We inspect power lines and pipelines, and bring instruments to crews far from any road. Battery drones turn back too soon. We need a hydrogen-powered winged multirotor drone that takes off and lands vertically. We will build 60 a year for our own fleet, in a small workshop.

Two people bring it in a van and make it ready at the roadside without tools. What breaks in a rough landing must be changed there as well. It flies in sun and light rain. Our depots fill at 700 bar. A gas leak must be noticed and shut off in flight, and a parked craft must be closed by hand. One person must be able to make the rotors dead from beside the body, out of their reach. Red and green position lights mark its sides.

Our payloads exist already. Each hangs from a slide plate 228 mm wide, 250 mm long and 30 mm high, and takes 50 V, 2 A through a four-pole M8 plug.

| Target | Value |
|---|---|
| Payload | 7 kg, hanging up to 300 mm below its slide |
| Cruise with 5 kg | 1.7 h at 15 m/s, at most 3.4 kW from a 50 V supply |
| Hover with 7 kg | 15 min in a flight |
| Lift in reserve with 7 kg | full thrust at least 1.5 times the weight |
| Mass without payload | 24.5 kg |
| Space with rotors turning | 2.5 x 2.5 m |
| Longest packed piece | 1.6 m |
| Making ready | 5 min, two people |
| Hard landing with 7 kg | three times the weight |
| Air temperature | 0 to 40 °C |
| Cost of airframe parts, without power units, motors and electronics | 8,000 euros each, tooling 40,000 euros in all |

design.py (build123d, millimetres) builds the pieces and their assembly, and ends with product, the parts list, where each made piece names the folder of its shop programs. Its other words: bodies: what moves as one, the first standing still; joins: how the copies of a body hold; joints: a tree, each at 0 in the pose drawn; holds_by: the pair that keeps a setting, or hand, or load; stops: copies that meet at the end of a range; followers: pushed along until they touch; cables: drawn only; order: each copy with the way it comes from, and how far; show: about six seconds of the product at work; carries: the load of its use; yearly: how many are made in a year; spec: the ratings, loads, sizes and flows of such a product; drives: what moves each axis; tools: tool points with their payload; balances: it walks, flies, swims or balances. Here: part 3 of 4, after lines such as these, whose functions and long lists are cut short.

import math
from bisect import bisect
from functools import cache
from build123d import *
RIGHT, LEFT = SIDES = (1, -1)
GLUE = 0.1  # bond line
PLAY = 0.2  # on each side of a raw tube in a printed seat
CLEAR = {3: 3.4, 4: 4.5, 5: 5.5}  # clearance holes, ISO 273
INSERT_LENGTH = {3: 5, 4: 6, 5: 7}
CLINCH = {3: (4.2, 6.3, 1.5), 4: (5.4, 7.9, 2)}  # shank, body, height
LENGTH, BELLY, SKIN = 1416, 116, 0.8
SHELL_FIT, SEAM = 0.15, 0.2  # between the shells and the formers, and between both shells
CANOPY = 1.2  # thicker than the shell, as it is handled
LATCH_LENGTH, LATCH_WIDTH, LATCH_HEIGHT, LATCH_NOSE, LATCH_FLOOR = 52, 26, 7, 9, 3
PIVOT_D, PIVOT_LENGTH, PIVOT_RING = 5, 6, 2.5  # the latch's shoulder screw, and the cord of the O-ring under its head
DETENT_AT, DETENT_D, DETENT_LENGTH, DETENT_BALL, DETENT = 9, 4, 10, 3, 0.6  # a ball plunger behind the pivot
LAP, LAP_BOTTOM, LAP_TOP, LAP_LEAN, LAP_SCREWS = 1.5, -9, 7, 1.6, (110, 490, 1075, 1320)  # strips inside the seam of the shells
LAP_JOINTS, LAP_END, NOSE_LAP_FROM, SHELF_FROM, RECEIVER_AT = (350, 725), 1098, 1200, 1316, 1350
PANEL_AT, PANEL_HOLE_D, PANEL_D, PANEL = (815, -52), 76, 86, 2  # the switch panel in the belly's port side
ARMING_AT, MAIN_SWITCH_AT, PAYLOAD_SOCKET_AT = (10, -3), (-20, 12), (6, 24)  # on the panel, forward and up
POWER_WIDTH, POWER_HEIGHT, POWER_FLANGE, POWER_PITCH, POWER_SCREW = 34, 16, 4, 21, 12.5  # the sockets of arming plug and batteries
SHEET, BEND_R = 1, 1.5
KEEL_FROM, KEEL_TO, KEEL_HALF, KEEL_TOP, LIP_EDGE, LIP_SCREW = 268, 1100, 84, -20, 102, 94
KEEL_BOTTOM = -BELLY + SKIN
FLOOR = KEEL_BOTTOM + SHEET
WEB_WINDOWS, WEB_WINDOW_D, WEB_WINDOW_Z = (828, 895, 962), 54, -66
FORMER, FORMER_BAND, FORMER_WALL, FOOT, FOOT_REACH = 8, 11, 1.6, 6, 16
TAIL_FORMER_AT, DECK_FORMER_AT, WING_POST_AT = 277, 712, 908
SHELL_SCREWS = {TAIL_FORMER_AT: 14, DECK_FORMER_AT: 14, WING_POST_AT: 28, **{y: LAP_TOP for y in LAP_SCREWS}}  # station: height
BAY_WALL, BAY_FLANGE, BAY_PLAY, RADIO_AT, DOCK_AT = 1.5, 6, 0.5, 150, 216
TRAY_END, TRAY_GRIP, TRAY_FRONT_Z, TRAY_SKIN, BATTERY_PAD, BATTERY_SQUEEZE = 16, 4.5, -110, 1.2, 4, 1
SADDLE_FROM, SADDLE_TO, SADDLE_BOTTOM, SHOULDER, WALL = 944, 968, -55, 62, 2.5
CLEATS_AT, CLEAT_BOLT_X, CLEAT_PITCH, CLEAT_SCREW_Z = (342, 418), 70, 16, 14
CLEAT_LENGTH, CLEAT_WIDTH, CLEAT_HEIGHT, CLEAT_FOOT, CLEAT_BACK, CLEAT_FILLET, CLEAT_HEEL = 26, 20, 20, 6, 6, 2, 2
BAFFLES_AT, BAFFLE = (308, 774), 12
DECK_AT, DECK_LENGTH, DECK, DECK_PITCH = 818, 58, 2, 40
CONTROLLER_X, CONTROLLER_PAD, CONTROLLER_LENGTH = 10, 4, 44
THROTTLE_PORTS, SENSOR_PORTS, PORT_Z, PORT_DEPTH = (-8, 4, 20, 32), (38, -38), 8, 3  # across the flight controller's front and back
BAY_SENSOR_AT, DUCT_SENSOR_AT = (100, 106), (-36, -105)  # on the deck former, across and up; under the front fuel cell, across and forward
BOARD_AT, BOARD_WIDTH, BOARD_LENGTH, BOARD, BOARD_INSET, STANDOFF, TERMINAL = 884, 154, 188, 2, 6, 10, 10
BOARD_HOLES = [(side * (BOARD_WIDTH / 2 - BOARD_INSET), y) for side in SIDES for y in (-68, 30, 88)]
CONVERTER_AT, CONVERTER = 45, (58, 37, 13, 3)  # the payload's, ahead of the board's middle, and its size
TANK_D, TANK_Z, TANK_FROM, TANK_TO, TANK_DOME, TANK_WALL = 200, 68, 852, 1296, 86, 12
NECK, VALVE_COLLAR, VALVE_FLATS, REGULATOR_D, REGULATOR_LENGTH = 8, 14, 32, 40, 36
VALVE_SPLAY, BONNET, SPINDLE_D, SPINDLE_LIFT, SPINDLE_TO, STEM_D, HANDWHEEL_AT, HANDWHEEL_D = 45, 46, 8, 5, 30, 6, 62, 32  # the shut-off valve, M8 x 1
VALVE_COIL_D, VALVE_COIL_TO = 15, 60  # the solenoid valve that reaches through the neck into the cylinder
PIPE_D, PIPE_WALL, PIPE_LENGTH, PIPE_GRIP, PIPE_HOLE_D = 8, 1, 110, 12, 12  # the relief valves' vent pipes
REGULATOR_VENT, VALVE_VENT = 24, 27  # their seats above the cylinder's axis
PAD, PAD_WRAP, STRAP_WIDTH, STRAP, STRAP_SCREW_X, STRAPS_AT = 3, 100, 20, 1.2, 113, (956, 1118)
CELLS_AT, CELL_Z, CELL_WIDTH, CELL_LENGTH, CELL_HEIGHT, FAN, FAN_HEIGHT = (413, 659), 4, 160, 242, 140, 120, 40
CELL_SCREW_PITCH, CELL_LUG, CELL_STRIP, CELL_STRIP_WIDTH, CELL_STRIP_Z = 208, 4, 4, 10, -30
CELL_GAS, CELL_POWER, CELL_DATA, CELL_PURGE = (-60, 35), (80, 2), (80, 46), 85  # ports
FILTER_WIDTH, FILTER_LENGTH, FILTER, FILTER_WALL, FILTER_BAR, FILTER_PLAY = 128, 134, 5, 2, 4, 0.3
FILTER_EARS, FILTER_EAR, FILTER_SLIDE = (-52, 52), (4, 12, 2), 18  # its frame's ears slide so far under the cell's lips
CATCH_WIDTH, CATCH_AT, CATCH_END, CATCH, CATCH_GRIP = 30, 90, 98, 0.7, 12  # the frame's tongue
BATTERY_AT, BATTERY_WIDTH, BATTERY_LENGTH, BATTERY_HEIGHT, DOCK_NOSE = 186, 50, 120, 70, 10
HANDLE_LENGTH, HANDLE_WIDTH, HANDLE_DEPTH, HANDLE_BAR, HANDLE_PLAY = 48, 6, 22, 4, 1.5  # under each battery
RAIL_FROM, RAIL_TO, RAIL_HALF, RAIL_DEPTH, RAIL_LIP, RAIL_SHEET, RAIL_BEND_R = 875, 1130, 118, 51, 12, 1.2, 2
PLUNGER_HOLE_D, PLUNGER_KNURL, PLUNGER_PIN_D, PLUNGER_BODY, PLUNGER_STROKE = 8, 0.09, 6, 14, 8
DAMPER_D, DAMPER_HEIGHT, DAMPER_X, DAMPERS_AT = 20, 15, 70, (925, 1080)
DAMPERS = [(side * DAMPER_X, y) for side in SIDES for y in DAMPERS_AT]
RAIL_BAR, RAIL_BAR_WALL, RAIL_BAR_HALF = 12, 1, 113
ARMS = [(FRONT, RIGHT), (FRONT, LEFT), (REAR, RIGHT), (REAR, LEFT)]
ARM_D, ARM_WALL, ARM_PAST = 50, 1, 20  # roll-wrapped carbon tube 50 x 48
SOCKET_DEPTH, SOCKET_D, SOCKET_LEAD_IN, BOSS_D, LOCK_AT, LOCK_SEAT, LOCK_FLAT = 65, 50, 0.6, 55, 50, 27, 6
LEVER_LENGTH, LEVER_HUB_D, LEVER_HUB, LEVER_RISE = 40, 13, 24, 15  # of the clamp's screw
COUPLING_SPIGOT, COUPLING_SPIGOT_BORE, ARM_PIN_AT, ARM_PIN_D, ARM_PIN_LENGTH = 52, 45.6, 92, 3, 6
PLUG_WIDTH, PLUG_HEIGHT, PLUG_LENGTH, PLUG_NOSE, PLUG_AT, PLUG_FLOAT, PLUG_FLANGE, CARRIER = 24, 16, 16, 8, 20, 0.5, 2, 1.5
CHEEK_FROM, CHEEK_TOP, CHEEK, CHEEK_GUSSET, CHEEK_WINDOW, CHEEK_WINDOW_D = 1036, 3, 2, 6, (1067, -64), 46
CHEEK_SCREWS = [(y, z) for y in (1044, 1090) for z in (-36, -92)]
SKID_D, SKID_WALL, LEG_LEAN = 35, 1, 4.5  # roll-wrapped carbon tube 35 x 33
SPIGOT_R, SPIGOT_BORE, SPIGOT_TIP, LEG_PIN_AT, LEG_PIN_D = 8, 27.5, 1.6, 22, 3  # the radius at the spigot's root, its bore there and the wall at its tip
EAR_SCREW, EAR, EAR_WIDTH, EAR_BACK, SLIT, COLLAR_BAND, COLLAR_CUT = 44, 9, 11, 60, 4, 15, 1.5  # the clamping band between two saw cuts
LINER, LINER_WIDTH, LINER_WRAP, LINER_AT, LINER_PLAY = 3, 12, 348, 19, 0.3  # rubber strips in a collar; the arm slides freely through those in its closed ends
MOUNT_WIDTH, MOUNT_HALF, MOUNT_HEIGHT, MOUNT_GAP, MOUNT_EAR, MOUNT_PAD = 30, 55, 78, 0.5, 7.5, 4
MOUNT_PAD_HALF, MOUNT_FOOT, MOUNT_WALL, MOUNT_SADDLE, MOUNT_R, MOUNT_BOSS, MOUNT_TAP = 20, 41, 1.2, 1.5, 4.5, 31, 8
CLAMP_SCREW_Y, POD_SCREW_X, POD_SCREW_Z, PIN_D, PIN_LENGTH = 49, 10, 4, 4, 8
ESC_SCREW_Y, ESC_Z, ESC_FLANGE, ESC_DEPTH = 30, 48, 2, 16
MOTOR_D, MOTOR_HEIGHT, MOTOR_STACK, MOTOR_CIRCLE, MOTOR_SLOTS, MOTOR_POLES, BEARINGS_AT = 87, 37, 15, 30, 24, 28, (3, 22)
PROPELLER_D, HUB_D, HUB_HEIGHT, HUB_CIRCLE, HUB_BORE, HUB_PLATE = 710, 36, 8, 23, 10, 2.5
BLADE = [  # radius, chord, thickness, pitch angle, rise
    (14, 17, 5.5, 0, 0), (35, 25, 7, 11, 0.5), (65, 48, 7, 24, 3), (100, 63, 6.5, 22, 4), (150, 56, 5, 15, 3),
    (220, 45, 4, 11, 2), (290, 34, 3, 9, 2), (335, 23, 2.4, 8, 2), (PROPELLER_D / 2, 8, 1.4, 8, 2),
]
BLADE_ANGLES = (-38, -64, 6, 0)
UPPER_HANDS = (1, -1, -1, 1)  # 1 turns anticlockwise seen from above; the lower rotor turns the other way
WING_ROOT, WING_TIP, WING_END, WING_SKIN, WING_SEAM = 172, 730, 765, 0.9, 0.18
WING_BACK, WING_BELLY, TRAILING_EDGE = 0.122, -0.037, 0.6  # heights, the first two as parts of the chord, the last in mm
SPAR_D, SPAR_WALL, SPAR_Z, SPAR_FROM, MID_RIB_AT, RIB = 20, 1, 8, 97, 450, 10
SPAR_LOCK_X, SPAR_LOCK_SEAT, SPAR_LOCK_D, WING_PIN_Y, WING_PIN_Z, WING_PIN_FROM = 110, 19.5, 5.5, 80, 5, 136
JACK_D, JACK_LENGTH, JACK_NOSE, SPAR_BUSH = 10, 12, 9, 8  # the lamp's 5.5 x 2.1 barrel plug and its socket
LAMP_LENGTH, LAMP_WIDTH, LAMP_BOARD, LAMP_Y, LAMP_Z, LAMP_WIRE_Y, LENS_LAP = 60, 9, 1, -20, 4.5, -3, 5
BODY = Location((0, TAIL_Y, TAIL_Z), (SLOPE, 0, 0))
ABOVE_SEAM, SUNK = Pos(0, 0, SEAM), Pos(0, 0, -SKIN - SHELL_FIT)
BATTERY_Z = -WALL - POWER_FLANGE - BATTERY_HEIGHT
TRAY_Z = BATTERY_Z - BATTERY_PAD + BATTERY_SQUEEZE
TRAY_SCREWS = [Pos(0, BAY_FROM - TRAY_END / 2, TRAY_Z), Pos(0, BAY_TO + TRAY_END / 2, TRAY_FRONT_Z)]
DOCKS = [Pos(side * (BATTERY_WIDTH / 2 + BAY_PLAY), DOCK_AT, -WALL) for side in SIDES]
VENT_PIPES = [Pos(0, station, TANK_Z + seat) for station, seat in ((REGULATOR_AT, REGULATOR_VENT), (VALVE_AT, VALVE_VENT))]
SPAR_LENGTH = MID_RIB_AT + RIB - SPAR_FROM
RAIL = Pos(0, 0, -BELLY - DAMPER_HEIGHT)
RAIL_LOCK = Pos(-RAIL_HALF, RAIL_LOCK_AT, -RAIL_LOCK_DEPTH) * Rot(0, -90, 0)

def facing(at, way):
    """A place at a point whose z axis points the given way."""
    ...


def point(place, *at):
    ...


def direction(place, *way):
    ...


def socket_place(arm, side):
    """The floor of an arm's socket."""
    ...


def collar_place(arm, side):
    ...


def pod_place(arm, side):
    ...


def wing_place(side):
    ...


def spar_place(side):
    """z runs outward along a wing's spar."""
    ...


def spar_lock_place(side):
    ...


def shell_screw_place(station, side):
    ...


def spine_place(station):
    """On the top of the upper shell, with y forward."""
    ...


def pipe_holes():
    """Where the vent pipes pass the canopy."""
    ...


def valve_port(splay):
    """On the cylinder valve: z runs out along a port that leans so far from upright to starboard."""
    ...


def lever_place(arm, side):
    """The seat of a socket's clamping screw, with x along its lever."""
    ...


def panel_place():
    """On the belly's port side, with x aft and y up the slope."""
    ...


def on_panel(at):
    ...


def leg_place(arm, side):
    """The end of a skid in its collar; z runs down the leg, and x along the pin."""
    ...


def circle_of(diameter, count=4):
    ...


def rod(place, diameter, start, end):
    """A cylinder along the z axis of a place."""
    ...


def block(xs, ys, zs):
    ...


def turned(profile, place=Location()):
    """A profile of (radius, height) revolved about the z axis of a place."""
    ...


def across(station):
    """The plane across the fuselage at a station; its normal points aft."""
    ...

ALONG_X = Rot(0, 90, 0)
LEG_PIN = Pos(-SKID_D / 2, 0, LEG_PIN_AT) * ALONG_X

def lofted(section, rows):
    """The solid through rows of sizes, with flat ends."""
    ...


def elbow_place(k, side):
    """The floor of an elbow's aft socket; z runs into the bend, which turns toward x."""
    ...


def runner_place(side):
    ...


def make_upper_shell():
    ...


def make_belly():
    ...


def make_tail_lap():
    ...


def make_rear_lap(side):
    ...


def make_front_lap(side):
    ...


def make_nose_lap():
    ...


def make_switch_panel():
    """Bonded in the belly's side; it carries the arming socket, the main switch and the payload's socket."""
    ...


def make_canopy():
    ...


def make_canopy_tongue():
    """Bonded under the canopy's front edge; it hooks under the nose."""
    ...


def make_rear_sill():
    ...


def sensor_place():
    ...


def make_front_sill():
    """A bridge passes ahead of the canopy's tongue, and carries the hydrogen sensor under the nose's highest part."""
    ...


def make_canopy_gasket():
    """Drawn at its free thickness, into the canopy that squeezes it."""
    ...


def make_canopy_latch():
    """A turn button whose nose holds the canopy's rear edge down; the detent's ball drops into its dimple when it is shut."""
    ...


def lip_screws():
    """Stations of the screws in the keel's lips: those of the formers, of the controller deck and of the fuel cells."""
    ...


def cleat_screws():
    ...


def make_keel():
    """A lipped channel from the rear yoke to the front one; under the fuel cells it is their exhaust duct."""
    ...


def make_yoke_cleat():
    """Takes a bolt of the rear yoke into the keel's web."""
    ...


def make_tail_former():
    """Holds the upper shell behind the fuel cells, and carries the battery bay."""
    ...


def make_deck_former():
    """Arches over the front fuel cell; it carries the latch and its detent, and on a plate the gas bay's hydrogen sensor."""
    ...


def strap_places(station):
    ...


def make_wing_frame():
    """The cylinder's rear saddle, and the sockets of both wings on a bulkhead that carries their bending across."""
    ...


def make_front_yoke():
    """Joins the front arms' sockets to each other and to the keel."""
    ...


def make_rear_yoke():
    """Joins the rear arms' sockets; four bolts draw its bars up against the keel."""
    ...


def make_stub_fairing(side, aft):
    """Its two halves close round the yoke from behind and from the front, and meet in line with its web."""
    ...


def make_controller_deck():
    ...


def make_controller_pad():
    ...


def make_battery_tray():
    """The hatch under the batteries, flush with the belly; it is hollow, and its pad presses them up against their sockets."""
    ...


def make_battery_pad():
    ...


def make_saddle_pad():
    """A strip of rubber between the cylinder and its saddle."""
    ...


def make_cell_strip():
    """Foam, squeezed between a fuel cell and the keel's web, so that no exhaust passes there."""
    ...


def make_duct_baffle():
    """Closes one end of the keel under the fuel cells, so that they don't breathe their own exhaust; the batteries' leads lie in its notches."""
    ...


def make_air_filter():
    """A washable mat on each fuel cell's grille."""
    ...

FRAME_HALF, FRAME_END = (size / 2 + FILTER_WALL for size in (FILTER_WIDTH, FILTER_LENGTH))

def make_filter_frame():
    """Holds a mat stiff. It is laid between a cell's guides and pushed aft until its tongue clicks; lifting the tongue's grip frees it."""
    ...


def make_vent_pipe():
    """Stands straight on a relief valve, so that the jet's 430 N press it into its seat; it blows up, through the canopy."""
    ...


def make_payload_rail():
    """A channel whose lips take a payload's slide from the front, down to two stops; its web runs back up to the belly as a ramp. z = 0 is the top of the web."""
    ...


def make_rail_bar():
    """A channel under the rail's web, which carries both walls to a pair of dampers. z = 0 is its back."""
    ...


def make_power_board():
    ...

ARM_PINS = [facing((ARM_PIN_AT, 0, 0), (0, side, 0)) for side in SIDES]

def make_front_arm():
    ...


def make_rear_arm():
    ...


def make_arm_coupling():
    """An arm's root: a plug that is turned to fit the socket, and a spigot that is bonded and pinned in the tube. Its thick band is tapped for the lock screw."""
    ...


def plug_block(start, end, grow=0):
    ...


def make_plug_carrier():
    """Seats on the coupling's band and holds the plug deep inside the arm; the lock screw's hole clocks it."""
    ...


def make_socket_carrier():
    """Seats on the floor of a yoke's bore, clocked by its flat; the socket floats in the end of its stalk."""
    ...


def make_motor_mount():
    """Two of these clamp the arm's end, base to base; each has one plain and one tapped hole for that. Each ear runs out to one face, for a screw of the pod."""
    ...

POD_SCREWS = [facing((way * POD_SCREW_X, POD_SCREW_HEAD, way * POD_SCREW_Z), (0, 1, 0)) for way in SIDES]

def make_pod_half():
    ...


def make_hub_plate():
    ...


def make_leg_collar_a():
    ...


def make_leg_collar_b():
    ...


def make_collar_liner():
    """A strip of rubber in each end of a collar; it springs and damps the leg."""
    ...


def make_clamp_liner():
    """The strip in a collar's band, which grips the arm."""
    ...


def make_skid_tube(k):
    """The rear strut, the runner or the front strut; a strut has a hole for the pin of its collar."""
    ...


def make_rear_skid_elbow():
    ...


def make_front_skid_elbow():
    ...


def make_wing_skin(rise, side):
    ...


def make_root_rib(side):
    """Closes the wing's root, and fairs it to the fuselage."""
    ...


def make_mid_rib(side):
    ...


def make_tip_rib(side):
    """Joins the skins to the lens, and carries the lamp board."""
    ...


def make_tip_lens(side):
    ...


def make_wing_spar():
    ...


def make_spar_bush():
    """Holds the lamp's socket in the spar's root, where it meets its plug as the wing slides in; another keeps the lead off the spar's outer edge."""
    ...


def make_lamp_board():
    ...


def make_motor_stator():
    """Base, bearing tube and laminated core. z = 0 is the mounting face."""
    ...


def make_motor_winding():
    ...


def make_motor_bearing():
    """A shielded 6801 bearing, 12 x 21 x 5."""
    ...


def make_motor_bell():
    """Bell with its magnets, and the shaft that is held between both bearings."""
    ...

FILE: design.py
def make_propeller(hand, pusher):
    """z = 0 lies on the motor's bell. A pusher hangs below its motor, and thrusts toward it."""
    def section(radius, chord, thickness, pitch, rise):
        place, turn = Pos(radius, 0, HUB_HEIGHT / 2 + rise) * Rot(hand * pitch, 0, 0), -1 if pusher else 1
        sides = [(0.45, 0), (0.4, 1.1), (-0.1, 0.6), (-0.55, 0)], [(-0.55, 0), (-0.1, -0.3), (0.4, -0.6), (0.45, 0)]  # back and face
        return [[tuple(point(place, 0, hand * turn * u * chord, turn * v * thickness)) for u, v in side] for side in sides]
    blade = lofted(section, BLADE)
    with BuildPart() as propeller:
        add(rod(Location(), HUB_D, 0, HUB_HEIGHT))
        add([blade, blade.rotate(Axis.Z, 180)])
        Hole(HUB_BORE / 2)
        with Locations(circle_of(HUB_CIRCLE)):
            Hole(3.2 / 2)
    return propeller.part


def make_speed_controller():
    """x = 0 lies on the motor mount, which spreads its heat."""
    with BuildPart() as controller:
        with BuildSketch(Plane.YZ):
            RectangleRounded(2 * ESC_SCREW_Y + 10, 34, 4)
            with GridLocations(2 * ESC_SCREW_Y, 0, 2, 1):
                Circle(CLEAR[3] / 2, mode=Mode.SUBTRACT)
        extrude(amount=ESC_FLANGE)
        with BuildSketch(Plane.YZ):
            RectangleRounded(50, 34, 3)
        extrude(amount=ESC_DEPTH)
        add([block((ESC_DEPTH - 3, ESC_DEPTH), (y - 1, y + 1), (-17, 17)) for y in (-20, -16, -12, -8, 8, 12, 16, 20)], mode=Mode.SUBTRACT)
    return controller.part


def plug_nose(face, grow):
    """The keyed nose of an arm's plug, on a plane across the arm."""
    wide, high = PLUG_WIDTH / 3 + grow, PLUG_HEIGHT / 2 - 3 + grow
    with BuildPart() as nose:
        with BuildSketch(Plane.YZ.offset(face)):
            Polygon((-wide, high), (2 - wide, -high), (wide - 2, -high), (wide, high), align=None)
        extrude(amount=-PLUG_NOSE - 2 * grow)
    return nose.part


def make_arm_plug():
    with BuildPart() as plug:
        add([plug_block(0, PLUG_LENGTH), plug_nose(0, 0)])
        chamfer(plug.edges().group_by(Axis.X)[0], 1)
    return plug.part


def make_arm_socket():
    """Its flange and two sprung barbs hold it in a panel, in which it floats."""
    half, catch = PLUG_WIDTH / 2, -PLUG_FLANGE - 2 - GLUE
    with BuildPart() as socket:
        add([plug_block(-PLUG_LENGTH, 0), plug_block(-PLUG_FLANGE, 0, 2)])
        add(plug_nose(0, GLUE), mode=Mode.SUBTRACT)
        chamfer(socket.faces().sort_by(Axis.X)[-1].inner_wires()[0].edges(), 1)
        add([block((2 - PLUG_LENGTH, catch + 0.6), (side * (half - 2.5), side * half), (-3.6, 3.6)) for side in SIDES], mode=Mode.SUBTRACT)
        with BuildSketch():
            Polygon((1 - PLUG_LENGTH, half - 1), (catch, half - 1), (catch, half + PLUG_FLOAT + 0.7), (catch - 4, half), (1 - PLUG_LENGTH, half), align=None)
            mirror(about=Plane.XZ)
        extrude(amount=3, both=True)
    return socket.part


def make_lamp_plug():
    with BuildPart() as plug:
        add(turned([(0, -JACK_LENGTH), (JACK_D / 2, -JACK_LENGTH), (JACK_D / 2, 0), (2.75, 0), (2.75, JACK_NOSE - 0.5), (2.25, JACK_NOSE), (1.05, JACK_NOSE), (1.05, 0), (0, 0)]))
    return plug.part


def make_lamp_socket():
    with BuildPart() as socket:
        add(turned([(0, 1.5), (1, 1.5), (1, JACK_NOSE + 0.5), (3, JACK_NOSE + 0.5), (3, 0.7), (3.5, 0.2), (JACK_D / 2, 0.2), (JACK_D / 2, JACK_LENGTH), (0, JACK_LENGTH)]))
    return socket.part


def tank_body(inset):
    with BuildPart() as body:
        add(rod(Location(), TANK_D - 2 * inset, inset, TANK_TO - TANK_FROM - inset))
        fillet(body.edges().filter_by(GeomType.CIRCLE), TANK_DOME - inset)
    return body.part

def make_hydrogen_cylinder():
    """Its neck is tapped M18 x 1.5."""
    with BuildPart() as cylinder:
        add([tank_body(0), rod(Location(), 36, -NECK, TANK_WALL)])
        add([tank_body(TANK_WALL), rod(Location(), 18, -NECK, 2 * TANK_WALL)], mode=Mode.SUBTRACT)
    return cylinder.part


def vent_fitting(place, seat):
    """A relief valve's stub, with the nut of the compression fitting that grips its vent pipe."""
    with BuildPart() as fitting:
        with BuildSketch(Plane(place).offset(seat)):
            RegularPolygon(7, 6, major_radius=False)
        extrude(amount=PIPE_GRIP)
        add(rod(place, 12, 0, seat))
        add([rod(place, PIPE_D, seat, seat + PIPE_GRIP), rod(place, PIPE_D - 2 * PIPE_WALL, seat - 4, seat)], mode=Mode.SUBTRACT)
    return fitting.part


SPINDLE = valve_port(-VALVE_SPLAY)


def make_cylinder_valve():
    """The bonnet of its shut-off leans to port, and its solenoid valve stands in the cylinder. The thermal relief device on top and the filling nipple to starboard stay open to the cylinder when either is shut."""
    with BuildPart() as valve:
        with BuildSketch():
            RegularPolygon(VALVE_FLATS / 2, 8, major_radius=False, rotation=22.5)
        extrude(amount=-VALVE_COLLAR)
        add([rod(Location(), 18, -VALVE_COLLAR - 12, 18), rod(Location(), VALVE_COIL_D, 0, VALVE_COIL_TO), vent_fitting(valve_port(0), VALVE_VENT), rod(valve_port(VALVE_SPLAY), 12, 0, 50), rod(SPINDLE, 12, 0, BONNET)])
        Hole(1.5)
        add([rod(SPINDLE, SPINDLE_D, -SPINDLE_LIFT / 2, SPINDLE_TO), rod(SPINDLE, STEM_D + 0.1, 0, BONNET)], mode=Mode.SUBTRACT)
    return valve.part


def make_valve_spindle():
    """Drawn open, on its back seat; five turns of the handwheel shut the cylinder."""
    with BuildPart() as spindle:
        with BuildSketch(Plane.XY.offset(HANDWHEEL_AT)):
            Circle(HANDWHEEL_D / 2)
            with PolarLocations(HANDWHEEL_D / 2 + 2, 6):
                Circle(5, mode=Mode.SUBTRACT)
        extrude(amount=8)
        add([rod(Location(), SPINDLE_D, SPINDLE_LIFT / 2, SPINDLE_TO), rod(Location(), STEM_D, SPINDLE_TO, HANDWHEEL_AT)])
    return spindle.part


def make_regulator():
    """With its pressure transducer on -x and its relief valve on top; the outlet on +x is tapped M10 x 1."""
    middle = Pos(0, 0, -REGULATOR_LENGTH + 13)
    with BuildPart() as regulator:
        add(rod(Location(), REGULATOR_D, -REGULATOR_LENGTH, 0))
        chamfer(regulator.edges().filter_by(GeomType.CIRCLE), 1.5)
        add([rod(middle * ALONG_X, 18, -44, REGULATOR_D / 2 + 2), vent_fitting(middle * Rot(90, 0, 0), REGULATOR_VENT)])
        add([rod(Location(), 18, -13, 0), rod(Location(), 3, -REGULATOR_LENGTH + 11, 0), rod(middle * ALONG_X, 3, 0, 30), rod(middle * ALONG_X, 10, REGULATOR_D / 2 - 7, 30)], mode=Mode.SUBTRACT)
    return regulator.part


def make_vent_plug():
    """Keeps rain out of a vent pipe, and is blown out by the first gas. Drawn at its free size, into the pipe."""
    bore = PIPE_D / 2 - PIPE_WALL
    with BuildPart() as plug:
        add(turned([(0, -5), (bore - 0.4, -5), (bore + 0.1, -3), (bore + 0.1, 0), (PIPE_D / 2, 0), (PIPE_D / 2 - 1, 1), (0, 1)]))
    return plug.part


def make_solenoid_valve():
    """Normally closed, with two push-in outlets for 6 mm hose."""
    with BuildPart() as valve:
        add([rod(Location(), 10, -8, 0), block((-11, 11), (-11, 11), (0, 22)), rod(Pos(0, 0, 11) * Rot(90, 0, 0), 18, 0, 34)])
        add([rod(Pos(0, way * 5.5, 0), 10, 22, 30) for way in SIDES])
    return valve.part


def filter_seat():
    """On a fuel cell: two flared guides with lips for the ears of the filter's frame, a stop behind it, and the ridge that its tongue catches on."""
    reach, length, height = FILTER_EAR
    edge, lip, stop, ridge = FRAME_HALF + reach + FILTER_PLAY, height + FILTER_PLAY, -FRAME_END - FILTER_PLAY, CATCH_AT + FILTER_PLAY
    with BuildPart() as seat:
        with BuildSketch(across(stop)):
            Polygon((edge, 0), (edge + 1, 0), (edge + 1, lip + 1), (edge + 5, lip + 6), (edge + 4, lip + 6), (edge, lip + 1), align=None)
            mirror(about=Plane.YZ)
        extrude(amount=-2 * FRAME_END - FILTER_SLIDE)
        add([block((side * (edge - reach + FILTER_PLAY), side * edge), (y - length / 2, y + length / 2), (lip, lip + 1)) for side in SIDES for y in FILTER_EARS])
        add(block((-edge - 1, edge + 1), (stop - 1, stop), (0, FILTER)))
        with BuildSketch(Plane.YZ):
            Polygon((ridge, 0), (ridge + 3, 0), (ridge + 1, CATCH + PLAY), (ridge, CATCH + PLAY), align=None)
        extrude(amount=CATCH_WIDTH / 2, both=True)
    return seat.part


def make_fuel_cell():
    """Air passes down from the grille through the stack to the fan. Gas inlet, power socket and data ports lie on +x; it hangs on four lugs."""
    half, bottom = CELL_WIDTH / 2, -CELL_HEIGHT / 2
    with BuildPart() as cell:
        Box(CELL_WIDTH, CELL_LENGTH, CELL_HEIGHT)
        fillet(cell.edges().filter_by(Axis.Y), 4)
        with BuildSketch(Plane.XY.offset(-bottom)):
            with GridLocations(58, 9, 2, 14):
                Rectangle(54, 6)
        extrude(amount=-4, mode=Mode.SUBTRACT)
        with BuildSketch(Plane.XY.offset(bottom)):
            RectangleRounded(FAN, FAN, 8)
            Circle(FAN / 2 - 3, mode=Mode.SUBTRACT)
            Circle(22)
            with PolarLocations(FAN / 3, 7):
                Rectangle(FAN / 3, 2.5)
        extrude(amount=-FAN_HEIGHT)
        with BuildSketch(Plane.YZ.offset(half)):
            with Locations(CELL_GAS):
                RegularPolygon(9, 6)
            with Locations(CELL_POWER):
                RectangleRounded(26, 14, 4)
            with Locations(CELL_DATA):
                RectangleRounded(10, 16, 2)
        extrude(amount=6)
        add(rod(Pos(0, CELL_PURGE, bottom), 8, -10, 0))
        with BuildSketch(Plane.XY.offset(KEEL_TOP - CELL_Z)):
            with GridLocations(0, CELL_SCREW_PITCH, 1, 2):
                SlotOverall(2 * LIP_EDGE, 14)
            with GridLocations(2 * LIP_SCREW, CELL_SCREW_PITCH, 2, 2):
                Circle(CLEAR[3] / 2, mode=Mode.SUBTRACT)
        extrude(amount=CELL_LUG)
        add(filter_seat().moved(Pos(0, 0, -bottom)))
    return cell.part


def rounded_box(width, length, height, radius):
    with BuildPart() as box:
        with BuildSketch():
            RectangleRounded(width, length, radius)
        extrude(amount=height)
        chamfer(box.edges().group_by(Axis.Z)[-1], radius / 3)
    return box.part


def make_payload_converter():
    """Holds the payload's supply at 50 V. z = 0 lies on the power board."""
    return rounded_box(*CONVERTER)


def make_battery():
    """Its socket's nose enters the recess in its top."""
    with BuildPart() as battery:
        add(rounded_box(BATTERY_WIDTH, BATTERY_LENGTH, BATTERY_HEIGHT, 3))
        with BuildSketch(Plane.XY.offset(BATTERY_HEIGHT)):
            with Locations((0, DOCK_AT - BATTERY_AT)):
                SlotOverall(POWER_WIDTH + 2 * PLAY, POWER_HEIGHT + 2 * PLAY)
        extrude(amount=-DOCK_NOSE - 1, mode=Mode.SUBTRACT)
        with BuildSketch(Plane.YZ):
            with Locations((DOCK_AT - BATTERY_AT, 0)):
                RectangleRounded(HANDLE_LENGTH, 2 * HANDLE_DEPTH, 3 * HANDLE_BAR)
                RectangleRounded(HANDLE_LENGTH - 2 * HANDLE_BAR, 2 * (HANDLE_DEPTH - HANDLE_BAR), 2 * HANDLE_BAR, mode=Mode.SUBTRACT)
        extrude(amount=HANDLE_WIDTH / 2, both=True)
    return battery.part


def power_socket(low, high):
    """The body of a power socket, on a flange that is tapped for two screws; z = 0 is the face of the flange."""
    with BuildPart() as body:
        add(block((-POWER_WIDTH / 2, POWER_WIDTH / 2), (-POWER_HEIGHT / 2, POWER_HEIGHT / 2), (low, high)))
        with BuildSketch():
            SlotCenterToCenter(2 * POWER_SCREW, 8, rotation=90)
            Rectangle(POWER_WIDTH + 2, POWER_HEIGHT + 2)
            with GridLocations(0, 2 * POWER_SCREW, 1, 2):
                Circle(3 / 2, mode=Mode.SUBTRACT)
        extrude(amount=-POWER_FLANGE)
    return body.part


STUDS = [Pos(way * POWER_PITCH / 2, 0, WALL + 2) for way in SIDES]


def make_battery_socket():
    with BuildPart() as socket:
        add([power_socket(-POWER_FLANGE, WALL + 2), *(rod(stud, 5, 0, 9) for stud in STUDS)])
        with BuildSketch(Plane.XY.offset(-POWER_FLANGE)):
            SlotOverall(POWER_WIDTH, POWER_HEIGHT)
        extrude(amount=-DOCK_NOSE)
        chamfer(socket.edges().group_by(Axis.Z)[0], 1.5)
    return socket.part


def make_battery_fuse():
    """A MIDI strip fuse, with holes for M5 30 apart."""
    with BuildPart() as fuse:
        with BuildSketch():
            RectangleRounded(41, 12, 2)
            with GridLocations(30, 0, 2, 1):
                Circle(5.3 / 2, mode=Mode.SUBTRACT)
        extrude(amount=1)
        add(block((-7.5, 7.5), (-6, 6), (-1, 7)))
    return fuse.part


def make_cable_lug():
    with BuildPart() as lug:
        with BuildSketch():
            Circle(5.5)
            Circle(5.3 / 2, mode=Mode.SUBTRACT)
        extrude(amount=1)
    return lug.part


def make_arming_socket():
    with BuildPart() as socket:
        add(power_socket(-16, PANEL))
        add([rod(Pos(way * POWER_PITCH / 2, 0, PANEL), 8, -13, 0) for way in SIDES], mode=Mode.SUBTRACT)
    return socket.part


def make_arming_plug():
    """Its two pins are bridged; a finger in its loop pulls it out."""
    with BuildPart() as plug:
        add([rounded_box(POWER_WIDTH, POWER_HEIGHT, 10, 3), *(rod(Pos(way * POWER_PITCH / 2, 0, 0), 8, -12, 0) for way in SIDES)])
        with BuildSketch(Plane.XZ):
            with Locations((0, 19)):
                Circle(14)
                Circle(10, mode=Mode.SUBTRACT)
        extrude(amount=2, both=True)
    return plug.part


def make_payload_socket():
    with BuildPart() as socket:
        add(turned([(0, -14), (4, -14), (4, 0), (5.5, 0), (5.5, 2), (4.5, 2), (4.5, 7), (3.4, 7), (3.4, 2), (0, 2)]))
    return socket.part


def make_detent_body():
    with BuildPart() as body:
        add(turned([(0, -DETENT_LENGTH), (DETENT_D / 2, -DETENT_LENGTH), (DETENT_D / 2, -0.2), (DETENT_BALL / 2 + 0.05, -0.2), (DETENT_BALL / 2 + 0.05, -DETENT_BALL - 0.2), (0, -DETENT_BALL - 0.2)]))
    return body.part


def make_detent_ball():
    with BuildPart() as ball:
        Sphere(DETENT_BALL / 2)
    return ball.part


def make_plunger_body():
    """z = 0 is the outside of the sheet that its knurled shank is pressed into."""
    shank, bore = (PLUNGER_HOLE_D + PLUNGER_KNURL) / 2, PLUNGER_PIN_D / 2 + 0.05
    with BuildPart() as body:
        add(turned([(bore, -RAIL_SHEET), (shank, -RAIL_SHEET), (shank, 0), (shank + 1, 0), (shank + 1, PLUNGER_BODY), (1.55, PLUNGER_BODY), (1.55, PLUNGER_BODY - 2), (bore, PLUNGER_BODY - 2)]))
    return body.part


def make_plunger_pin():
    """Its spring holds it in; the knob draws it back flush with the wall."""
    r, tip, shoulder, knob = PLUNGER_PIN_D / 2, 0.5 - RAIL_SHEET - PLUNGER_STROKE, PLUNGER_BODY - 2 - PLUNGER_STROKE, PLUNGER_BODY
    with BuildPart() as pin:
        add(turned([(0, tip), (r - 1, tip), (r, tip + 1), (r, shoulder), (1.5, shoulder), (1.5, knob), (4, knob), (4, knob + 5), (8, knob + 8), (8, knob + 11), (7, knob + 12), (0, knob + 12)]))
    return pin.part


def make_flight_controller():
    with BuildPart() as controller:
        add([rounded_box(94, CONTROLLER_LENGTH, 17, 4), rounded_box(38, 38, 31, 3)])
        add([block((x - 2, x + 2), (y - 6, y + 6), (14, 17)) for x in (-40, -30, 30, 40) for y in (-10, 10)], mode=Mode.SUBTRACT)
        add([block((x - 4, x + 4), (way * (CONTROLLER_LENGTH / 2 - PORT_DEPTH), way * CONTROLLER_LENGTH), (PORT_Z - 2, PORT_Z + 2))
             for ports, way in ((THROTTLE_PORTS, 1), (SENSOR_PORTS, -1)) for x in ports], mode=Mode.SUBTRACT)
    return controller.part


def make_satellite_receiver():
    with BuildPart() as receiver:
        add(rod(Location(), 60, 0, 16))
        fillet(receiver.edges().sort_by(Axis.Z)[-1], 6)
    return receiver.part


def make_radio():
    with BuildPart() as radio:
        add([rounded_box(54, 34, 14, 3), rod(Pos(18, 0, 8) * Rot(90, 0, 0), 7, 0, 90)])
    return radio.part


def make_hydrogen_sensor():
    with BuildPart() as sensor:
        add([rounded_box(34, 22, 10, 3), rod(Location(), 14, 0, 16)])
    return sensor.part


def make_toggle_switch():
    with BuildPart() as switch:
        add([block((-6.5, 6.5), (-4, 4), (-13, -PANEL)), block((-5, 5), (-0.4, 0.4), (-18, -13)), rod(Location(), 6, -PANEL, 6), rod(Location(), 3, 6, 16)])
    return switch.part


def make_cylinder_strap():
    """A band over the cylinder with an eye at each end; its over-centre buckle draws it tight. z = 0 is the cylinder's axis."""
    r, foot = TANK_D / 2 - 0.2, SHOULDER - TANK_Z
    with BuildPart() as strap:
        with BuildSketch(Plane.XZ):
            Circle(r + STRAP)
            Circle(r, mode=Mode.SUBTRACT)
            split(bisect_by=Plane.XZ, keep=Keep.BOTTOM)
            Polygon((r, 0), (r, foot), (STRAP_SCREW_X + 7, foot), (STRAP_SCREW_X + 7, foot + 2), (r + STRAP, foot + 2), (r + STRAP, 0), align=None)
            mirror(about=Plane.YZ)
        extrude(amount=STRAP_WIDTH / 2, both=True)
        add(block((-18, 18), (-STRAP_WIDTH / 2 - 2, STRAP_WIDTH / 2 + 2), (r + 0.5, r + 6)).moved(Rot(0, -55, 0)))
        add([rod(Pos(side * STRAP_SCREW_X, 0, foot), CLEAR[4], 0, 2) for side in SIDES], mode=Mode.SUBTRACT)
    return strap.part


def make_payload_damper():
    """A rubber bobbin with an M4 stud above and an M4 nut below."""
    with BuildPart() as damper:
        r = DAMPER_D / 2
        add(turned([(0, 6), (2, 6), (2, 0), (r, 0), (r, -2), (r - 1.5, -DAMPER_HEIGHT / 2), (r, 2 - DAMPER_HEIGHT), (r, -DAMPER_HEIGHT), (2, -DAMPER_HEIGHT), (2, 6 - DAMPER_HEIGHT), (0, 6 - DAMPER_HEIGHT)]))
    return damper.part


# ---------------------------------------------------------------- standard parts

def screw(head, thread, length, key, key_from):
    """A head of (radius, height) on its shank, with a hexagon socket."""
    with BuildPart() as part:
        add(turned([(0, -length), (thread * 0.38, -length), (thread / 2, thread * 0.12 - length), *head, (0, head[-1][1])]))
        with BuildSketch(Plane.XY.offset(key_from)):
            RegularPolygon(key / 2, 6, major_radius=False)
        extrude(amount=thread, mode=Mode.SUBTRACT)
    return part.part


@cache
def make_cap_screw(thread, length):
    r, key = {3: (2.75, 2.5), 4: (3.5, 3), 5: (4.25, 4)}[thread]
    return screw([(thread / 2, 0), (r, 0), (r, thread * 0.9), (r * 0.9, thread)], thread, length, key, thread * 0.45)


@cache
def make_button_screw(thread, length):
    r, height, key = {3: (2.85, 1.65, 2), 4: (3.8, 2.2, 2.5)}[thread]
    return screw([(thread / 2, 0), (r, 0), (r, height * 0.15), (r * 0.85, height * 0.55), (r * 0.5, height)], thread, length, key, height * 0.4)


def make_flanged_screw():
    """ISO 7380-2 M3 x 6."""
    return screw([(1.5, 0), (3.45, 0), (3.45, 0.7), (2.6, 0.7), (1.4, 1.65)], 3, 6, 2, 0.65)


@cache
def make_nut(thread, flats, height):
    with BuildPart() as nut:
        with BuildSketch():
            RegularPolygon(flats / 2, 6, major_radius=False)
            Circle(thread / 2, mode=Mode.SUBTRACT)
        extrude(amount=height)
    return nut.part


def make_countersunk_screw():
    return screw([(1.5, -1.86), (3.36, 0)], 3, 30, 2, -1.3)


def make_shoulder_screw():
    """z = 0 is the end of the shoulder, which seats on the insert."""
    return screw([(2, 0), (PIVOT_D / 2, 0), (PIVOT_D / 2, PIVOT_LENGTH), (4.5, PIVOT_LENGTH), (4.5, PIVOT_LENGTH + 2), (4, PIVOT_LENGTH + 2.5)], 4, 6, 2.5, PIVOT_LENGTH + 0.5)


def make_latch_ring():
    with BuildPart() as ring:
        Torus((PIVOT_D + PIVOT_RING) / 2, PIVOT_RING / 2)
    return ring.part


def make_grommet(hole, panel, bore):
    """z = 0 is the panel's outside; the inner lip is a cone that pushes through."""
    groove, r = hole / 2, bore / 2
    with BuildPart() as grommet:
        add(turned([(r, -1.8), (groove + 1.5, -1.8), (groove + 2.5, 0), (groove, 0), (groove, panel), (groove + 0.8, panel), (groove - 0.8, panel + 1.8), (r, panel + 1.8)]))
    return grommet.part


@cache
def make_thumb_screw(length):
    """DIN 464 M5."""
    with BuildPart() as part:
        add(turned([(0, -length), (1.9, -length), (2.5, 0.6 - length), (2.5, 0), (5, 0), (5, 7.5), (9.5, 7.5), (10, 8), (10, 11), (9.5, 11.5), (0, 11.5)]))
    return part.part


def make_clamping_lever():
    """M5 x 16, with its handle along x. Lifting the handle frees it from the screw, so that it works like a ratchet and parks at any angle."""
    hub, arm = LEVER_HUB_D / 2, Pos(0, 0, LEVER_HUB - 8) * Rot(0, 90 - LEVER_RISE, 0)
    with BuildPart() as lever:
        for reach, thickness, width in ((0, 8, 10), (LEVER_LENGTH, 4, 8)):
            with BuildSketch(Plane(arm).offset(reach)):
                RectangleRounded(thickness, width, 1.5)
        loft()
        add(turned([(0, -16), (1.9, -16), (2.5, -15.4), (2.5, 0), (5, 0), (5, 4), (hub, 7), (hub, LEVER_HUB - 1), (hub - 1, LEVER_HUB), (0, LEVER_HUB)]))
    return lever.part


@cache
def make_ring(bore, outside, low, high):
    """Inserts, standoffs and washers."""
    with BuildPart() as part:
        add(turned([(bore / 2, low), (outside / 2, low), (outside / 2, high), (bore / 2, high)]))
    return part.part


def make_insert(thread):
    return make_ring(thread, thread + 1, -INSERT_LENGTH[thread], 0)


@cache
def make_clinch_nut(thread):
    shank, body, height = CLINCH[thread]
    with BuildPart() as nut:
        add(turned([(thread / 2, -0.9), (shank / 2, -0.9), (shank / 2, 0), (body / 2, 0), (body / 2, height), (thread / 2, height)]))
    return nut.part


@cache
def make_dowel(d, length):
    with BuildPart() as dowel:
        add(rod(Location(), d, 0, length))
        chamfer(dowel.edges().filter_by(GeomType.CIRCLE), d / 10)
    return dowel.part


# ---------------------------------------------------------------- assembly

FLIP = Rot(180, 0, 0)
SOCKETS = [socket_place(*arm) for arm in ARMS]
SOCKET_SCREWS = [BODY * lever_place(*arm) for arm in ARMS]
LEGS = [leg_place(*arm) for arm in ARMS]
COLLARS = [collar_place(*arm) for arm in ARMS]
EAR_SIDES = (RIGHT, LEFT, LEFT, RIGHT)  # each collar's ears lie away from its leg's roll
LINERS = [collar * Rot(0, 0, side * 90) * Rot(0, (360 - LINER_WRAP) / 2, 0) for collar, side in zip(COLLARS, EAR_SIDES)]  # each is open at the ears
MOUNTS = [pod_place(*arm) * turn for arm in ARMS for turn in (Location(), FLIP)]  # upper and lower of each pod
MOTORS = [mount * Pos(0, 0, MOUNT_HEIGHT) for mount in MOUNTS]
ROTORS = [motor * Rot(0, 0, BLADE_ANGLES[k // 2] * (-1) ** k) for k, motor in enumerate(MOTORS)]
HUBS = [rotor * Pos(0, 0, MOTOR_HEIGHT) for rotor in ROTORS]
HANDS = [hand * way for hand in UPPER_HANDS for way in (1, -1)]
WINGS = [BODY * wing_place(side) for side in SIDES]
SPAR_ROOTS = [BODY * spar_place(side) * Pos(0, 0, SPAR_FROM) for side in SIDES]
CELLS = [BODY * Pos(0, y, CELL_Z) for y in CELLS_AT]
TANK = BODY * Pos(0, TANK_FROM, TANK_Z) * Rot(-90, 0, 0)
FILTERS = [cell * Pos(0, 0, CELL_HEIGHT / 2) for cell in CELLS]
VALVE = TANK * Pos(0, 0, -NECK)
REGULATOR = TANK * Pos(0, 0, -NECK - VALVE_COLLAR)
SOLENOID = REGULATOR * Pos(REGULATOR_D / 2 + 2, 0, 13 - REGULATOR_LENGTH) * ALONG_X
POWER_BOARD = BODY * Pos(0, BOARD_AT, KEEL_BOTTOM + STANDOFF)
DECK_TOP = BODY * Pos(0, DECK_AT, KEEL_TOP + DECK)
SHELL_SCREW_PLACES = [BODY * shell_screw_place(station, side) for station in SHELL_SCREWS for side in SIDES]
LATCH = BODY * spine_place(DECK_FORMER_AT)
SWITCH_PANEL = BODY * panel_place()
POWER_SOCKETS = [*((BODY * dock, WALL) for dock in DOCKS), (BODY * on_panel(ARMING_AT) * Pos(0, 0, -PANEL), PANEL)]  # each with the wall that holds it
BATTERY_STUDS = [BODY * dock * stud for dock in DOCKS for stud in STUDS]  # from starboard
PLUNGER = BODY * RAIL * RAIL_LOCK
SENSORS = [sensor_place(), Pos(BAY_SENSOR_AT[0], DECK_FORMER_AT - FORMER / 2 + WALL, BAY_SENSOR_AT[1]) * Rot(-90, 0, 0),  # in the nose, behind the gas bay, and in the exhaust
           Pos(DUCT_SENSOR_AT[0], CELLS_AT[1] + DUCT_SENSOR_AT[1], CELL_Z - CELL_HEIGHT / 2) * FLIP]
LAMPS = [wing * Plane((side * (WING_TIP + LENS_LAP), LAMP_Y, LAMP_Z), (0, 1, 0), (side, 0, 0)).location for wing, side in zip(WINGS, SIDES)]


def propeller_hubs(hand, pusher):
    return [hub for k, hub in enumerate(HUBS) if HANDS[k] == hand and k % 2 == pusher]


def copies_at(places, piece):
    return [place * piece for place in places]


def web_places(screws):
    return [BODY * facing((side * KEEL_HALF, y, z), (side, 0, 0)) for side in SIDES for y, z in screws]


def lip_places(stations, height):
    return [BODY * Pos(side * LIP_SCREW, y, KEEL_TOP + height) for y in stations for side in SIDES]


if __name__ == "__main__":
    strap_eyes = [BODY * place for station in STRAPS_AT for place in strap_places(station)]
    ears = [collar * Pos(0, side * EAR_SCREW, 0) for collar, side in zip(COLLARS, EAR_SIDES)]
    spar_locks = [BODY * spar_lock_place(side) for side in SIDES]
    yoke_bolts = [BODY * Pos(side * CLEAT_BOLT_X, y, FLOOR + CLEAT_FOOT) for side in SIDES for y in CLEATS_AT]
    tray_screws = [BODY * screw for screw in TRAY_SCREWS]
    main_switch, payload_socket = (BODY * on_panel(at) for at in (MAIN_SWITCH_AT, PAYLOAD_SOCKET_AT))
    locks = [*(socket * Pos(LOCK_AT, 0, -LOCK_SEAT) * FLIP for socket in SOCKETS), *spar_locks, *(screw * FLIP * Pos(0, 0, TRAY_GRIP) for screw in tray_screws)]
    assembly = Compound(children=[
        BODY * make_keel(),  # Keel-1
        BODY * make_upper_shell(),  # Upper shell-1
        BODY * make_belly(),  # Belly-1
        BODY * make_canopy(),  # Canopy-1
        BODY * make_canopy_tongue(),  # Canopy tongue-1
        BODY * make_front_sill(),  # Front sill-1
        BODY * make_rear_sill(),  # Rear sill-1
        BODY * make_canopy_gasket(),  # Canopy gasket-1
        BODY * make_tail_lap(),  # Tail lap-1
        BODY * make_rear_lap(RIGHT),  # Right rear lap-1
        BODY * make_rear_lap(LEFT),  # Left rear lap-1
        BODY * make_front_lap(RIGHT),  # Right front lap-1
        BODY * make_front_lap(LEFT),  # Left front lap-1
        BODY * make_nose_lap(),  # Nose lap-1
        LATCH * Pos(0, 0, 0.05) * make_canopy_latch(),  # Canopy latch-1
        LATCH * Pos(0, 0, (LATCH_FLOOR + PIVOT_LENGTH - SKIN - SHELL_FIT) / 2) * make_latch_ring(),  # Latch ring-1
        LATCH * SUNK * make_shoulder_screw(),  # Latch screw-1
        LATCH * Pos(0, -DETENT_AT, 0) * make_detent_body(),  # Detent body-1
        LATCH * Pos(0, -DETENT_AT, 0.05 + DETENT - DETENT_BALL / 2) * make_detent_ball(),  # Detent ball-1
        BODY * make_tail_former(),  # Tail former-1
        BODY * make_deck_former(),  # Deck former-1
        BODY * make_wing_frame(),  # Wing frame-1
        BODY * make_front_yoke(),  # Front yoke-1
        BODY * make_rear_yoke(),  # Rear yoke-1
        BODY * make_stub_fairing(RIGHT, True),  # Right aft fairing-1
        BODY * make_stub_fairing(RIGHT, False),  # Right fore fairing-1
        BODY * make_stub_fairing(LEFT, True),  # Left aft fairing-1
        BODY * make_stub_fairing(LEFT, False),  # Left fore fairing-1
        *copies_at([web * FLIP for web in web_places([(y, WEB_WINDOW_Z) for y in WEB_WINDOWS])], make_grommet(WEB_WINDOW_D, SHEET, WEB_WINDOW_D - 5)),  # Window grommet
        *copies_at([BODY * place * FLIP for place in pipe_holes()], make_grommet(PIPE_HOLE_D, CANOPY, PIPE_D + 1)),  # Pipe grommet
        *copies_at([BODY * across(y).location for y in BAFFLES_AT], make_duct_baffle()),  # Duct baffle
        *copies_at([BODY * Pos(side * (KEEL_HALF - SHEET), y, FLOOR) * Rot(0, 0, 90 + side * 90) for side in SIDES for y in CLEATS_AT], make_yoke_cleat()),  # Yoke cleat
        *copies_at(web_places(cleat_screws()), make_button_screw(4, 8)),  # Cleat screw
        *copies_at(web_places(CHEEK_SCREWS), make_button_screw(4, 10)),  # Cheek screw
        *copies_at([place * FLIP * Pos(0, 0, SHEET + CHEEK) for place in web_places(CHEEK_SCREWS)], make_nut(4, 7, 5)),  # Cheek nut
        *copies_at(yoke_bolts, make_cap_screw(5, 20)),  # Yoke bolt
        *copies_at([place * FLIP for place in lip_places(sum(lip_screws(), []), -SHEET)], make_clinch_nut(3)),  # Lip nut
        *copies_at(lip_places(lip_screws()[0], FOOT), make_cap_screw(3, 10)),  # Former screw
        *copies_at(lip_places(lip_screws()[1], DECK), make_button_screw(3, 6)),  # Deck screw
        *copies_at(SHELL_SCREW_PLACES, make_flanged_screw()),  # Shell screw
        *copies_at([place * SUNK for place in SHELL_SCREW_PLACES], make_insert(3)),  # Insert M3
        *copies_at([*strap_eyes[:2], LATCH * SUNK], make_insert(4)),  # Insert M4
        *copies_at([*spar_locks, *(screw * FLIP for screw in tray_screws)], make_insert(5)),  # Insert M5
        *copies_at([BODY * Pos(x, y, FLOOR) for x, y in DAMPERS], make_clinch_nut(4)),  # Floor nut
        *copies_at([BODY * Pos(x, y, -BELLY) for x, y in DAMPERS], make_payload_damper()),  # Payload damper
        BODY * RAIL * make_payload_rail(),  # Payload rail-1
        *copies_at([BODY * RAIL * Pos(0, y, -RAIL_SHEET) * FLIP for y in DAMPERS_AT], make_rail_bar()),  # Rail bar
        PLUNGER * make_plunger_body(),  # Plunger body-1
        PLUNGER * make_plunger_pin(),  # Plunger pin-1
        *copies_at([BODY * RAIL * Pos(x, y, -RAIL_SHEET - RAIL_BAR_WALL) * FLIP for x, y in DAMPERS], make_button_screw(4, 6)),  # Rail screw
        TANK * make_hydrogen_cylinder(),  # Hydrogen cylinder-1
        VALVE * make_cylinder_valve(),  # Cylinder valve-1
        VALVE * SPINDLE * make_valve_spindle(),  # Valve spindle-1
        REGULATOR * make_regulator(),  # Regulator-1
        SOLENOID * make_solenoid_valve(),  # Solenoid valve-1
        *copies_at([BODY * pipe for pipe in VENT_PIPES], make_vent_pipe()),  # Vent pipe
        *copies_at([BODY * pipe * Pos(0, 0, PIPE_LENGTH) for pipe in VENT_PIPES], make_vent_plug()),  # Vent plug
        *copies_at([BODY * Pos(0, y, TANK_Z) * Rot(0, 90 - PAD_WRAP / 2, 0) for y in STRAPS_AT], make_saddle_pad()),  # Saddle pad
        *copies_at([BODY * Pos(0, y, TANK_Z) for y in STRAPS_AT], make_cylinder_strap()),  # Cylinder strap
        *copies_at([eye * Pos(0, 0, 2) for eye in strap_eyes], make_button_screw(4, 8)),  # Strap screw
        *copies_at(CELLS, make_fuel_cell()),  # Fuel cell
        *copies_at(FILTERS, make_air_filter()),  # Air filter
        *copies_at(FILTERS, make_filter_frame()),  # Filter frame
        *copies_at([cell * Pos(side * CELL_WIDTH / 2, 0, CELL_STRIP_Z - CELL_Z) * Rot(0, side * 90, 0) for cell in CELLS for side in SIDES], make_cell_strip()),  # Cell strip
        *copies_at(lip_places(lip_screws()[2], CELL_LUG), make_cap_screw(3, 8)),  # Cell screw
        BODY * make_battery_tray(),  # Battery tray-1

        BODY * Pos(0, BATTERY_AT, TRAY_Z) * make_battery_pad(),  # Battery pad-1
        *copies_at([BODY * Pos(dock.position.X, BATTERY_AT, BATTERY_Z) for dock in DOCKS], make_battery()),  # Battery
        *copies_at([BODY * dock for dock in DOCKS], make_battery_socket()),  # Battery socket
        *copies_at([place * Pos(0, way * POWER_SCREW, wall) for place, wall in POWER_SOCKETS for way in SIDES], make_button_screw(3, 6)),  # Flange screw
        BODY * Pos(0, DOCK_AT, STUDS[0].position.Z - WALL) * make_battery_fuse(),  # Battery fuse-1
        *copies_at(BATTERY_STUDS[::3], make_cable_lug()),  # Cable lug
        *copies_at([stud * Pos(0, 0, 1) for stud in BATTERY_STUDS], make_nut(5, 8, 6.2)),  # Stud nut
        POWER_BOARD * make_power_board(),  # Power board-1
        POWER_BOARD * Pos(0, CONVERTER_AT, BOARD) * make_payload_converter(),  # Payload converter-1
        *copies_at([POWER_BOARD * Pos(x, y, -STANDOFF) for x, y in BOARD_HOLES], make_ring(3, CLINCH[3][0], 0, STANDOFF)),  # Standoff
        *copies_at([POWER_BOARD * Pos(x, y, BOARD) for x, y in BOARD_HOLES], make_button_screw(3, 6)),  # Board screw
        DECK_TOP * Pos(0, 0, -DECK) * make_controller_deck(),  # Controller deck-1
        DECK_TOP * Pos(CONTROLLER_X, 0, 0) * make_controller_pad(),  # Controller pad-1
        DECK_TOP * Pos(CONTROLLER_X, 0, CONTROLLER_PAD) * make_flight_controller(),  # Flight controller-1
        BODY * make_switch_panel(),  # Switch panel-1
        main_switch * make_toggle_switch(),  # Toggle switch-1
        main_switch * make_nut(6, 10, 3.2),  # Switch nut-1
        POWER_SOCKETS[2][0] * make_arming_socket(),  # Arming socket-1
        BODY * on_panel(ARMING_AT) * make_arming_plug(),  # Arming plug-1
        payload_socket * make_payload_socket(),  # Payload socket-1
        payload_socket * FLIP * Pos(0, 0, PANEL) * make_nut(8, 13, 4),  # Socket nut-1
        BODY * Pos(0, RECEIVER_AT, LAP_BOTTOM + LAP) * make_satellite_receiver(),  # Satellite receiver-1
        BODY * Pos(0, RADIO_AT, 0) * make_radio(),  # Radio-1
        *copies_at([BODY * place for place in SENSORS], make_hydrogen_sensor()),  # Hydrogen sensor
        *copies_at(SOCKETS[:2], make_front_arm()),  # Front arm
        *copies_at(SOCKETS[2:], make_rear_arm()),  # Rear arm
        *copies_at([socket * ALONG_X for socket in SOCKETS], make_arm_coupling()),  # Arm coupling
        *copies_at([socket * pin * Pos(0, 0, ARM_D / 2 - PLAY - ARM_PIN_LENGTH) for socket in SOCKETS for pin in ARM_PINS], make_dowel(ARM_PIN_D, ARM_PIN_LENGTH)),  # Arm pin
        *copies_at(SOCKETS, make_plug_carrier()),  # Plug carrier
        *copies_at(SOCKETS, make_socket_carrier()),  # Socket carrier
        *copies_at([socket * Pos(PLUG_AT + PLAY, 0, 0) for socket in SOCKETS], make_arm_plug()),  # Arm plug
        *copies_at([socket * Pos(PLUG_AT, 0, 0) for socket in SOCKETS], make_arm_socket()),  # Arm socket
        *copies_at(locks, make_thumb_screw(12)),  # Lock screw
        *copies_at(SOCKET_SCREWS, make_clamping_lever()),  # Socket screw
        *copies_at(COLLARS[::3], make_leg_collar_a()),  # Leg collar A
        *copies_at(COLLARS[1:3], make_leg_collar_b()),  # Leg collar B
        *copies_at(LINERS, make_clamp_liner()),  # Clamp liner
        *copies_at([liner * Pos(0, way * LINER_AT, 0) for liner in LINERS for way in SIDES], make_collar_liner()),  # Collar liner
        *copies_at([ear * Pos(0, 0, -EAR) * FLIP for ear in ears], make_thumb_screw(20)),  # Collar screw
        *copies_at([leg * LEG_PIN for leg in LEGS], make_dowel(LEG_PIN_D, SKID_D)),  # Leg pin
        *copies_at(LEGS[:2], make_skid_tube(2)),  # Front skid strut
        *copies_at(LEGS[2:], make_skid_tube(0)),  # Rear skid strut
        *copies_at([runner_place(side) for side in SIDES], make_skid_tube(1)),  # Skid runner
        *copies_at([elbow_place(1, side) for side in SIDES], make_front_skid_elbow()),  # Front skid elbow
        *copies_at([elbow_place(0, side) for side in SIDES], make_rear_skid_elbow()),  # Rear skid elbow
        *copies_at(MOUNTS, make_motor_mount()),  # Motor mount
        *copies_at([mount * Pos(0, 0, MOUNT_BOSS - PIN_LENGTH - 0.5) for mount in MOUNTS], make_dowel(PIN_D, PIN_LENGTH)),  # Mount pin
        *copies_at([mount * Pos(0, CLAMP_SCREW_Y, MOUNT_EAR) for mount in MOUNTS], make_cap_screw(4, 16)),  # Clamp screw
        *copies_at([mount * Pos(MOUNT_WIDTH / 2, 0, ESC_Z) for mount in MOUNTS], make_speed_controller()),  # Speed controller
        *copies_at([mount * Pos(MOUNT_WIDTH / 2 + ESC_FLANGE, side * ESC_SCREW_Y, ESC_Z) * ALONG_X for mount in MOUNTS for side in SIDES], make_button_screw(3, 8)),  # Controller screw
        *copies_at(MOUNTS, make_pod_half()),  # Pod half
        *copies_at([mount * place for mount in MOUNTS for place in POD_SCREWS], make_countersunk_screw()),  # Pod screw
        *copies_at(MOTORS, make_motor_stator()),  # Motor stator
        *copies_at(MOTORS, make_motor_winding()),  # Motor winding
        *copies_at([motor * Pos(0, 0, z) for motor in MOTORS for z in BEARINGS_AT], make_motor_bearing()),  # Motor bearing
        *copies_at(ROTORS, make_motor_bell()),  # Motor bell
        *copies_at([motor * Pos(x, y, -MOUNT_PAD) * FLIP for motor in MOTORS for x, y in circle_of(MOTOR_CIRCLE)], make_cap_screw(4, 10)),  # Motor screw
        *copies_at(propeller_hubs(1, False), make_propeller(1, False)),  # Upper propeller CCW
        *copies_at(propeller_hubs(-1, False), make_propeller(-1, False)),  # Upper propeller CW
        *copies_at(propeller_hubs(1, True), make_propeller(1, True)),  # Lower propeller CCW
        *copies_at(propeller_hubs(-1, True), make_propeller(-1, True)),  # Lower propeller CW
        *copies_at([hub * Pos(0, 0, HUB_HEIGHT) for hub in HUBS], make_hub_plate()),  # Hub plate
        *copies_at([hub * Pos(x, y, HUB_HEIGHT + HUB_PLATE) for hub in HUBS for x, y in circle_of(HUB_CIRCLE)], make_cap_screw(3, 16)),  # Propeller screw
        WINGS[0] * make_wing_skin(WING_BACK, RIGHT),  # Right upper skin-1
        WINGS[0] * make_wing_skin(WING_BELLY, RIGHT),  # Right lower skin-1
        WINGS[0] * make_root_rib(RIGHT),  # Right root rib-1
        WINGS[0] * make_mid_rib(RIGHT),  # Right mid rib-1
        WINGS[0] * make_tip_rib(RIGHT),  # Right tip rib-1
        WINGS[0] * make_tip_lens(RIGHT),  # Right tip lens-1
        WINGS[1] * make_wing_skin(WING_BACK, LEFT),  # Left upper skin-1
        WINGS[1] * make_wing_skin(WING_BELLY, LEFT),  # Left lower skin-1
        WINGS[1] * make_root_rib(LEFT),  # Left root rib-1
        WINGS[1] * make_mid_rib(LEFT),  # Left mid rib-1
        WINGS[1] * make_tip_rib(LEFT),  # Left tip rib-1
        WINGS[1] * make_tip_lens(LEFT),  # Left tip lens-1
        *copies_at([wing * Pos(0, 0, SPAR_Z) * Rot(0, 0, 90 - side * 90) for wing, side in zip(WINGS, SIDES)], make_wing_spar()),  # Wing spar
        *copies_at([wing * Pos(side * WING_PIN_FROM, WING_PIN_Y, WING_PIN_Z) * Rot(0, side * 90, 0) for wing, side in zip(WINGS, SIDES)], make_dowel(6, 40)),  # Wing pin
        *copies_at([*SPAR_ROOTS, *(root * Pos(0, 0, SPAR_LENGTH) * FLIP for root in SPAR_ROOTS)], make_spar_bush()),  # Spar bush
        *copies_at(SPAR_ROOTS, make_lamp_socket()),  # Lamp socket
        *copies_at(SPAR_ROOTS, make_lamp_plug()),  # Lamp plug
        *copies_at(LAMPS, make_lamp_board()),  # Lamp board
    ])


# ---------------------------------------------------------------- product

def nth(piece, k, each=1):
    """The copies of a piece that belong to unit k, counted from 0, where each unit has so many."""
    return [f"{piece}-{k * each + n + 1}" for n in range(each)]


def every(piece, count):
    return nth(piece, 0, count)


def one(piece, k=0):
    return nth(piece, k)[0]


def put(names, place, way, travel):
    return {"put": [names] if isinstance(names, str) else names, "from": list(direction(place, *way)), "travel": travel}


def made(folder, material, finish, **more):
    return {"folder": folder, "material": material, "finish": finish, **more}


def bought(name, finish, grams, **more):
    return {"bought": name, "finish": finish, "grams": grams, **more}


def carbon_tube(d, wall, length, finish):
    grams = round(CARBON_DENSITY * math.pi * (d - wall) * wall * length / 1000)
    return bought(f"roll-wrapped carbon fibre tube {d} x {d - 2 * wall}, {length:.0f} long", finish, grams, material="carbon fibre")


def thread(d, pitch, place, start, end, male=False):
    return {"male": male, "d": d, "pitch": pitch, "from": list(point(place, 0, 0, start)), "to": list(point(place, 0, 0, end))}


def liners_of(k):
    return nth("Clamp liner", k) + nth("Collar liner", k, 2)


def propeller_name(k):
    piece = f"{('Upper', 'Lower')[k % 2]} propeller {'CCW' if HANDS[k] > 0 else 'CW'}"
    return one(piece, sum(HANDS[j] == HANDS[k] for j in range(k % 2, k, 2)))


UP, DOWN, OUT, IN, FORE = (0, 0, 1), (0, 0, -1), (1, 0, 0), (-1, 0, 0), (0, 1, 0)
SIDE_NAMES = ("Right", "Left")
ROTOR_NAMES = [f"{end} {side} {level} rotor" for end in ("front", "rear") for side in ("right", "left") for level in ("upper", "lower")]
TUBES = every("Front arm", 2) + every("Rear arm", 2)
YOKES = ["Front yoke-1"] * 2 + ["Rear yoke-1"] * 2
COLLAR_NAMES = ["Leg collar A-1", "Leg collar B-1", "Leg collar B-2", "Leg collar A-2"]
FORMERS = ["Tail former-1", "Deck former-1", "Wing frame-1"]
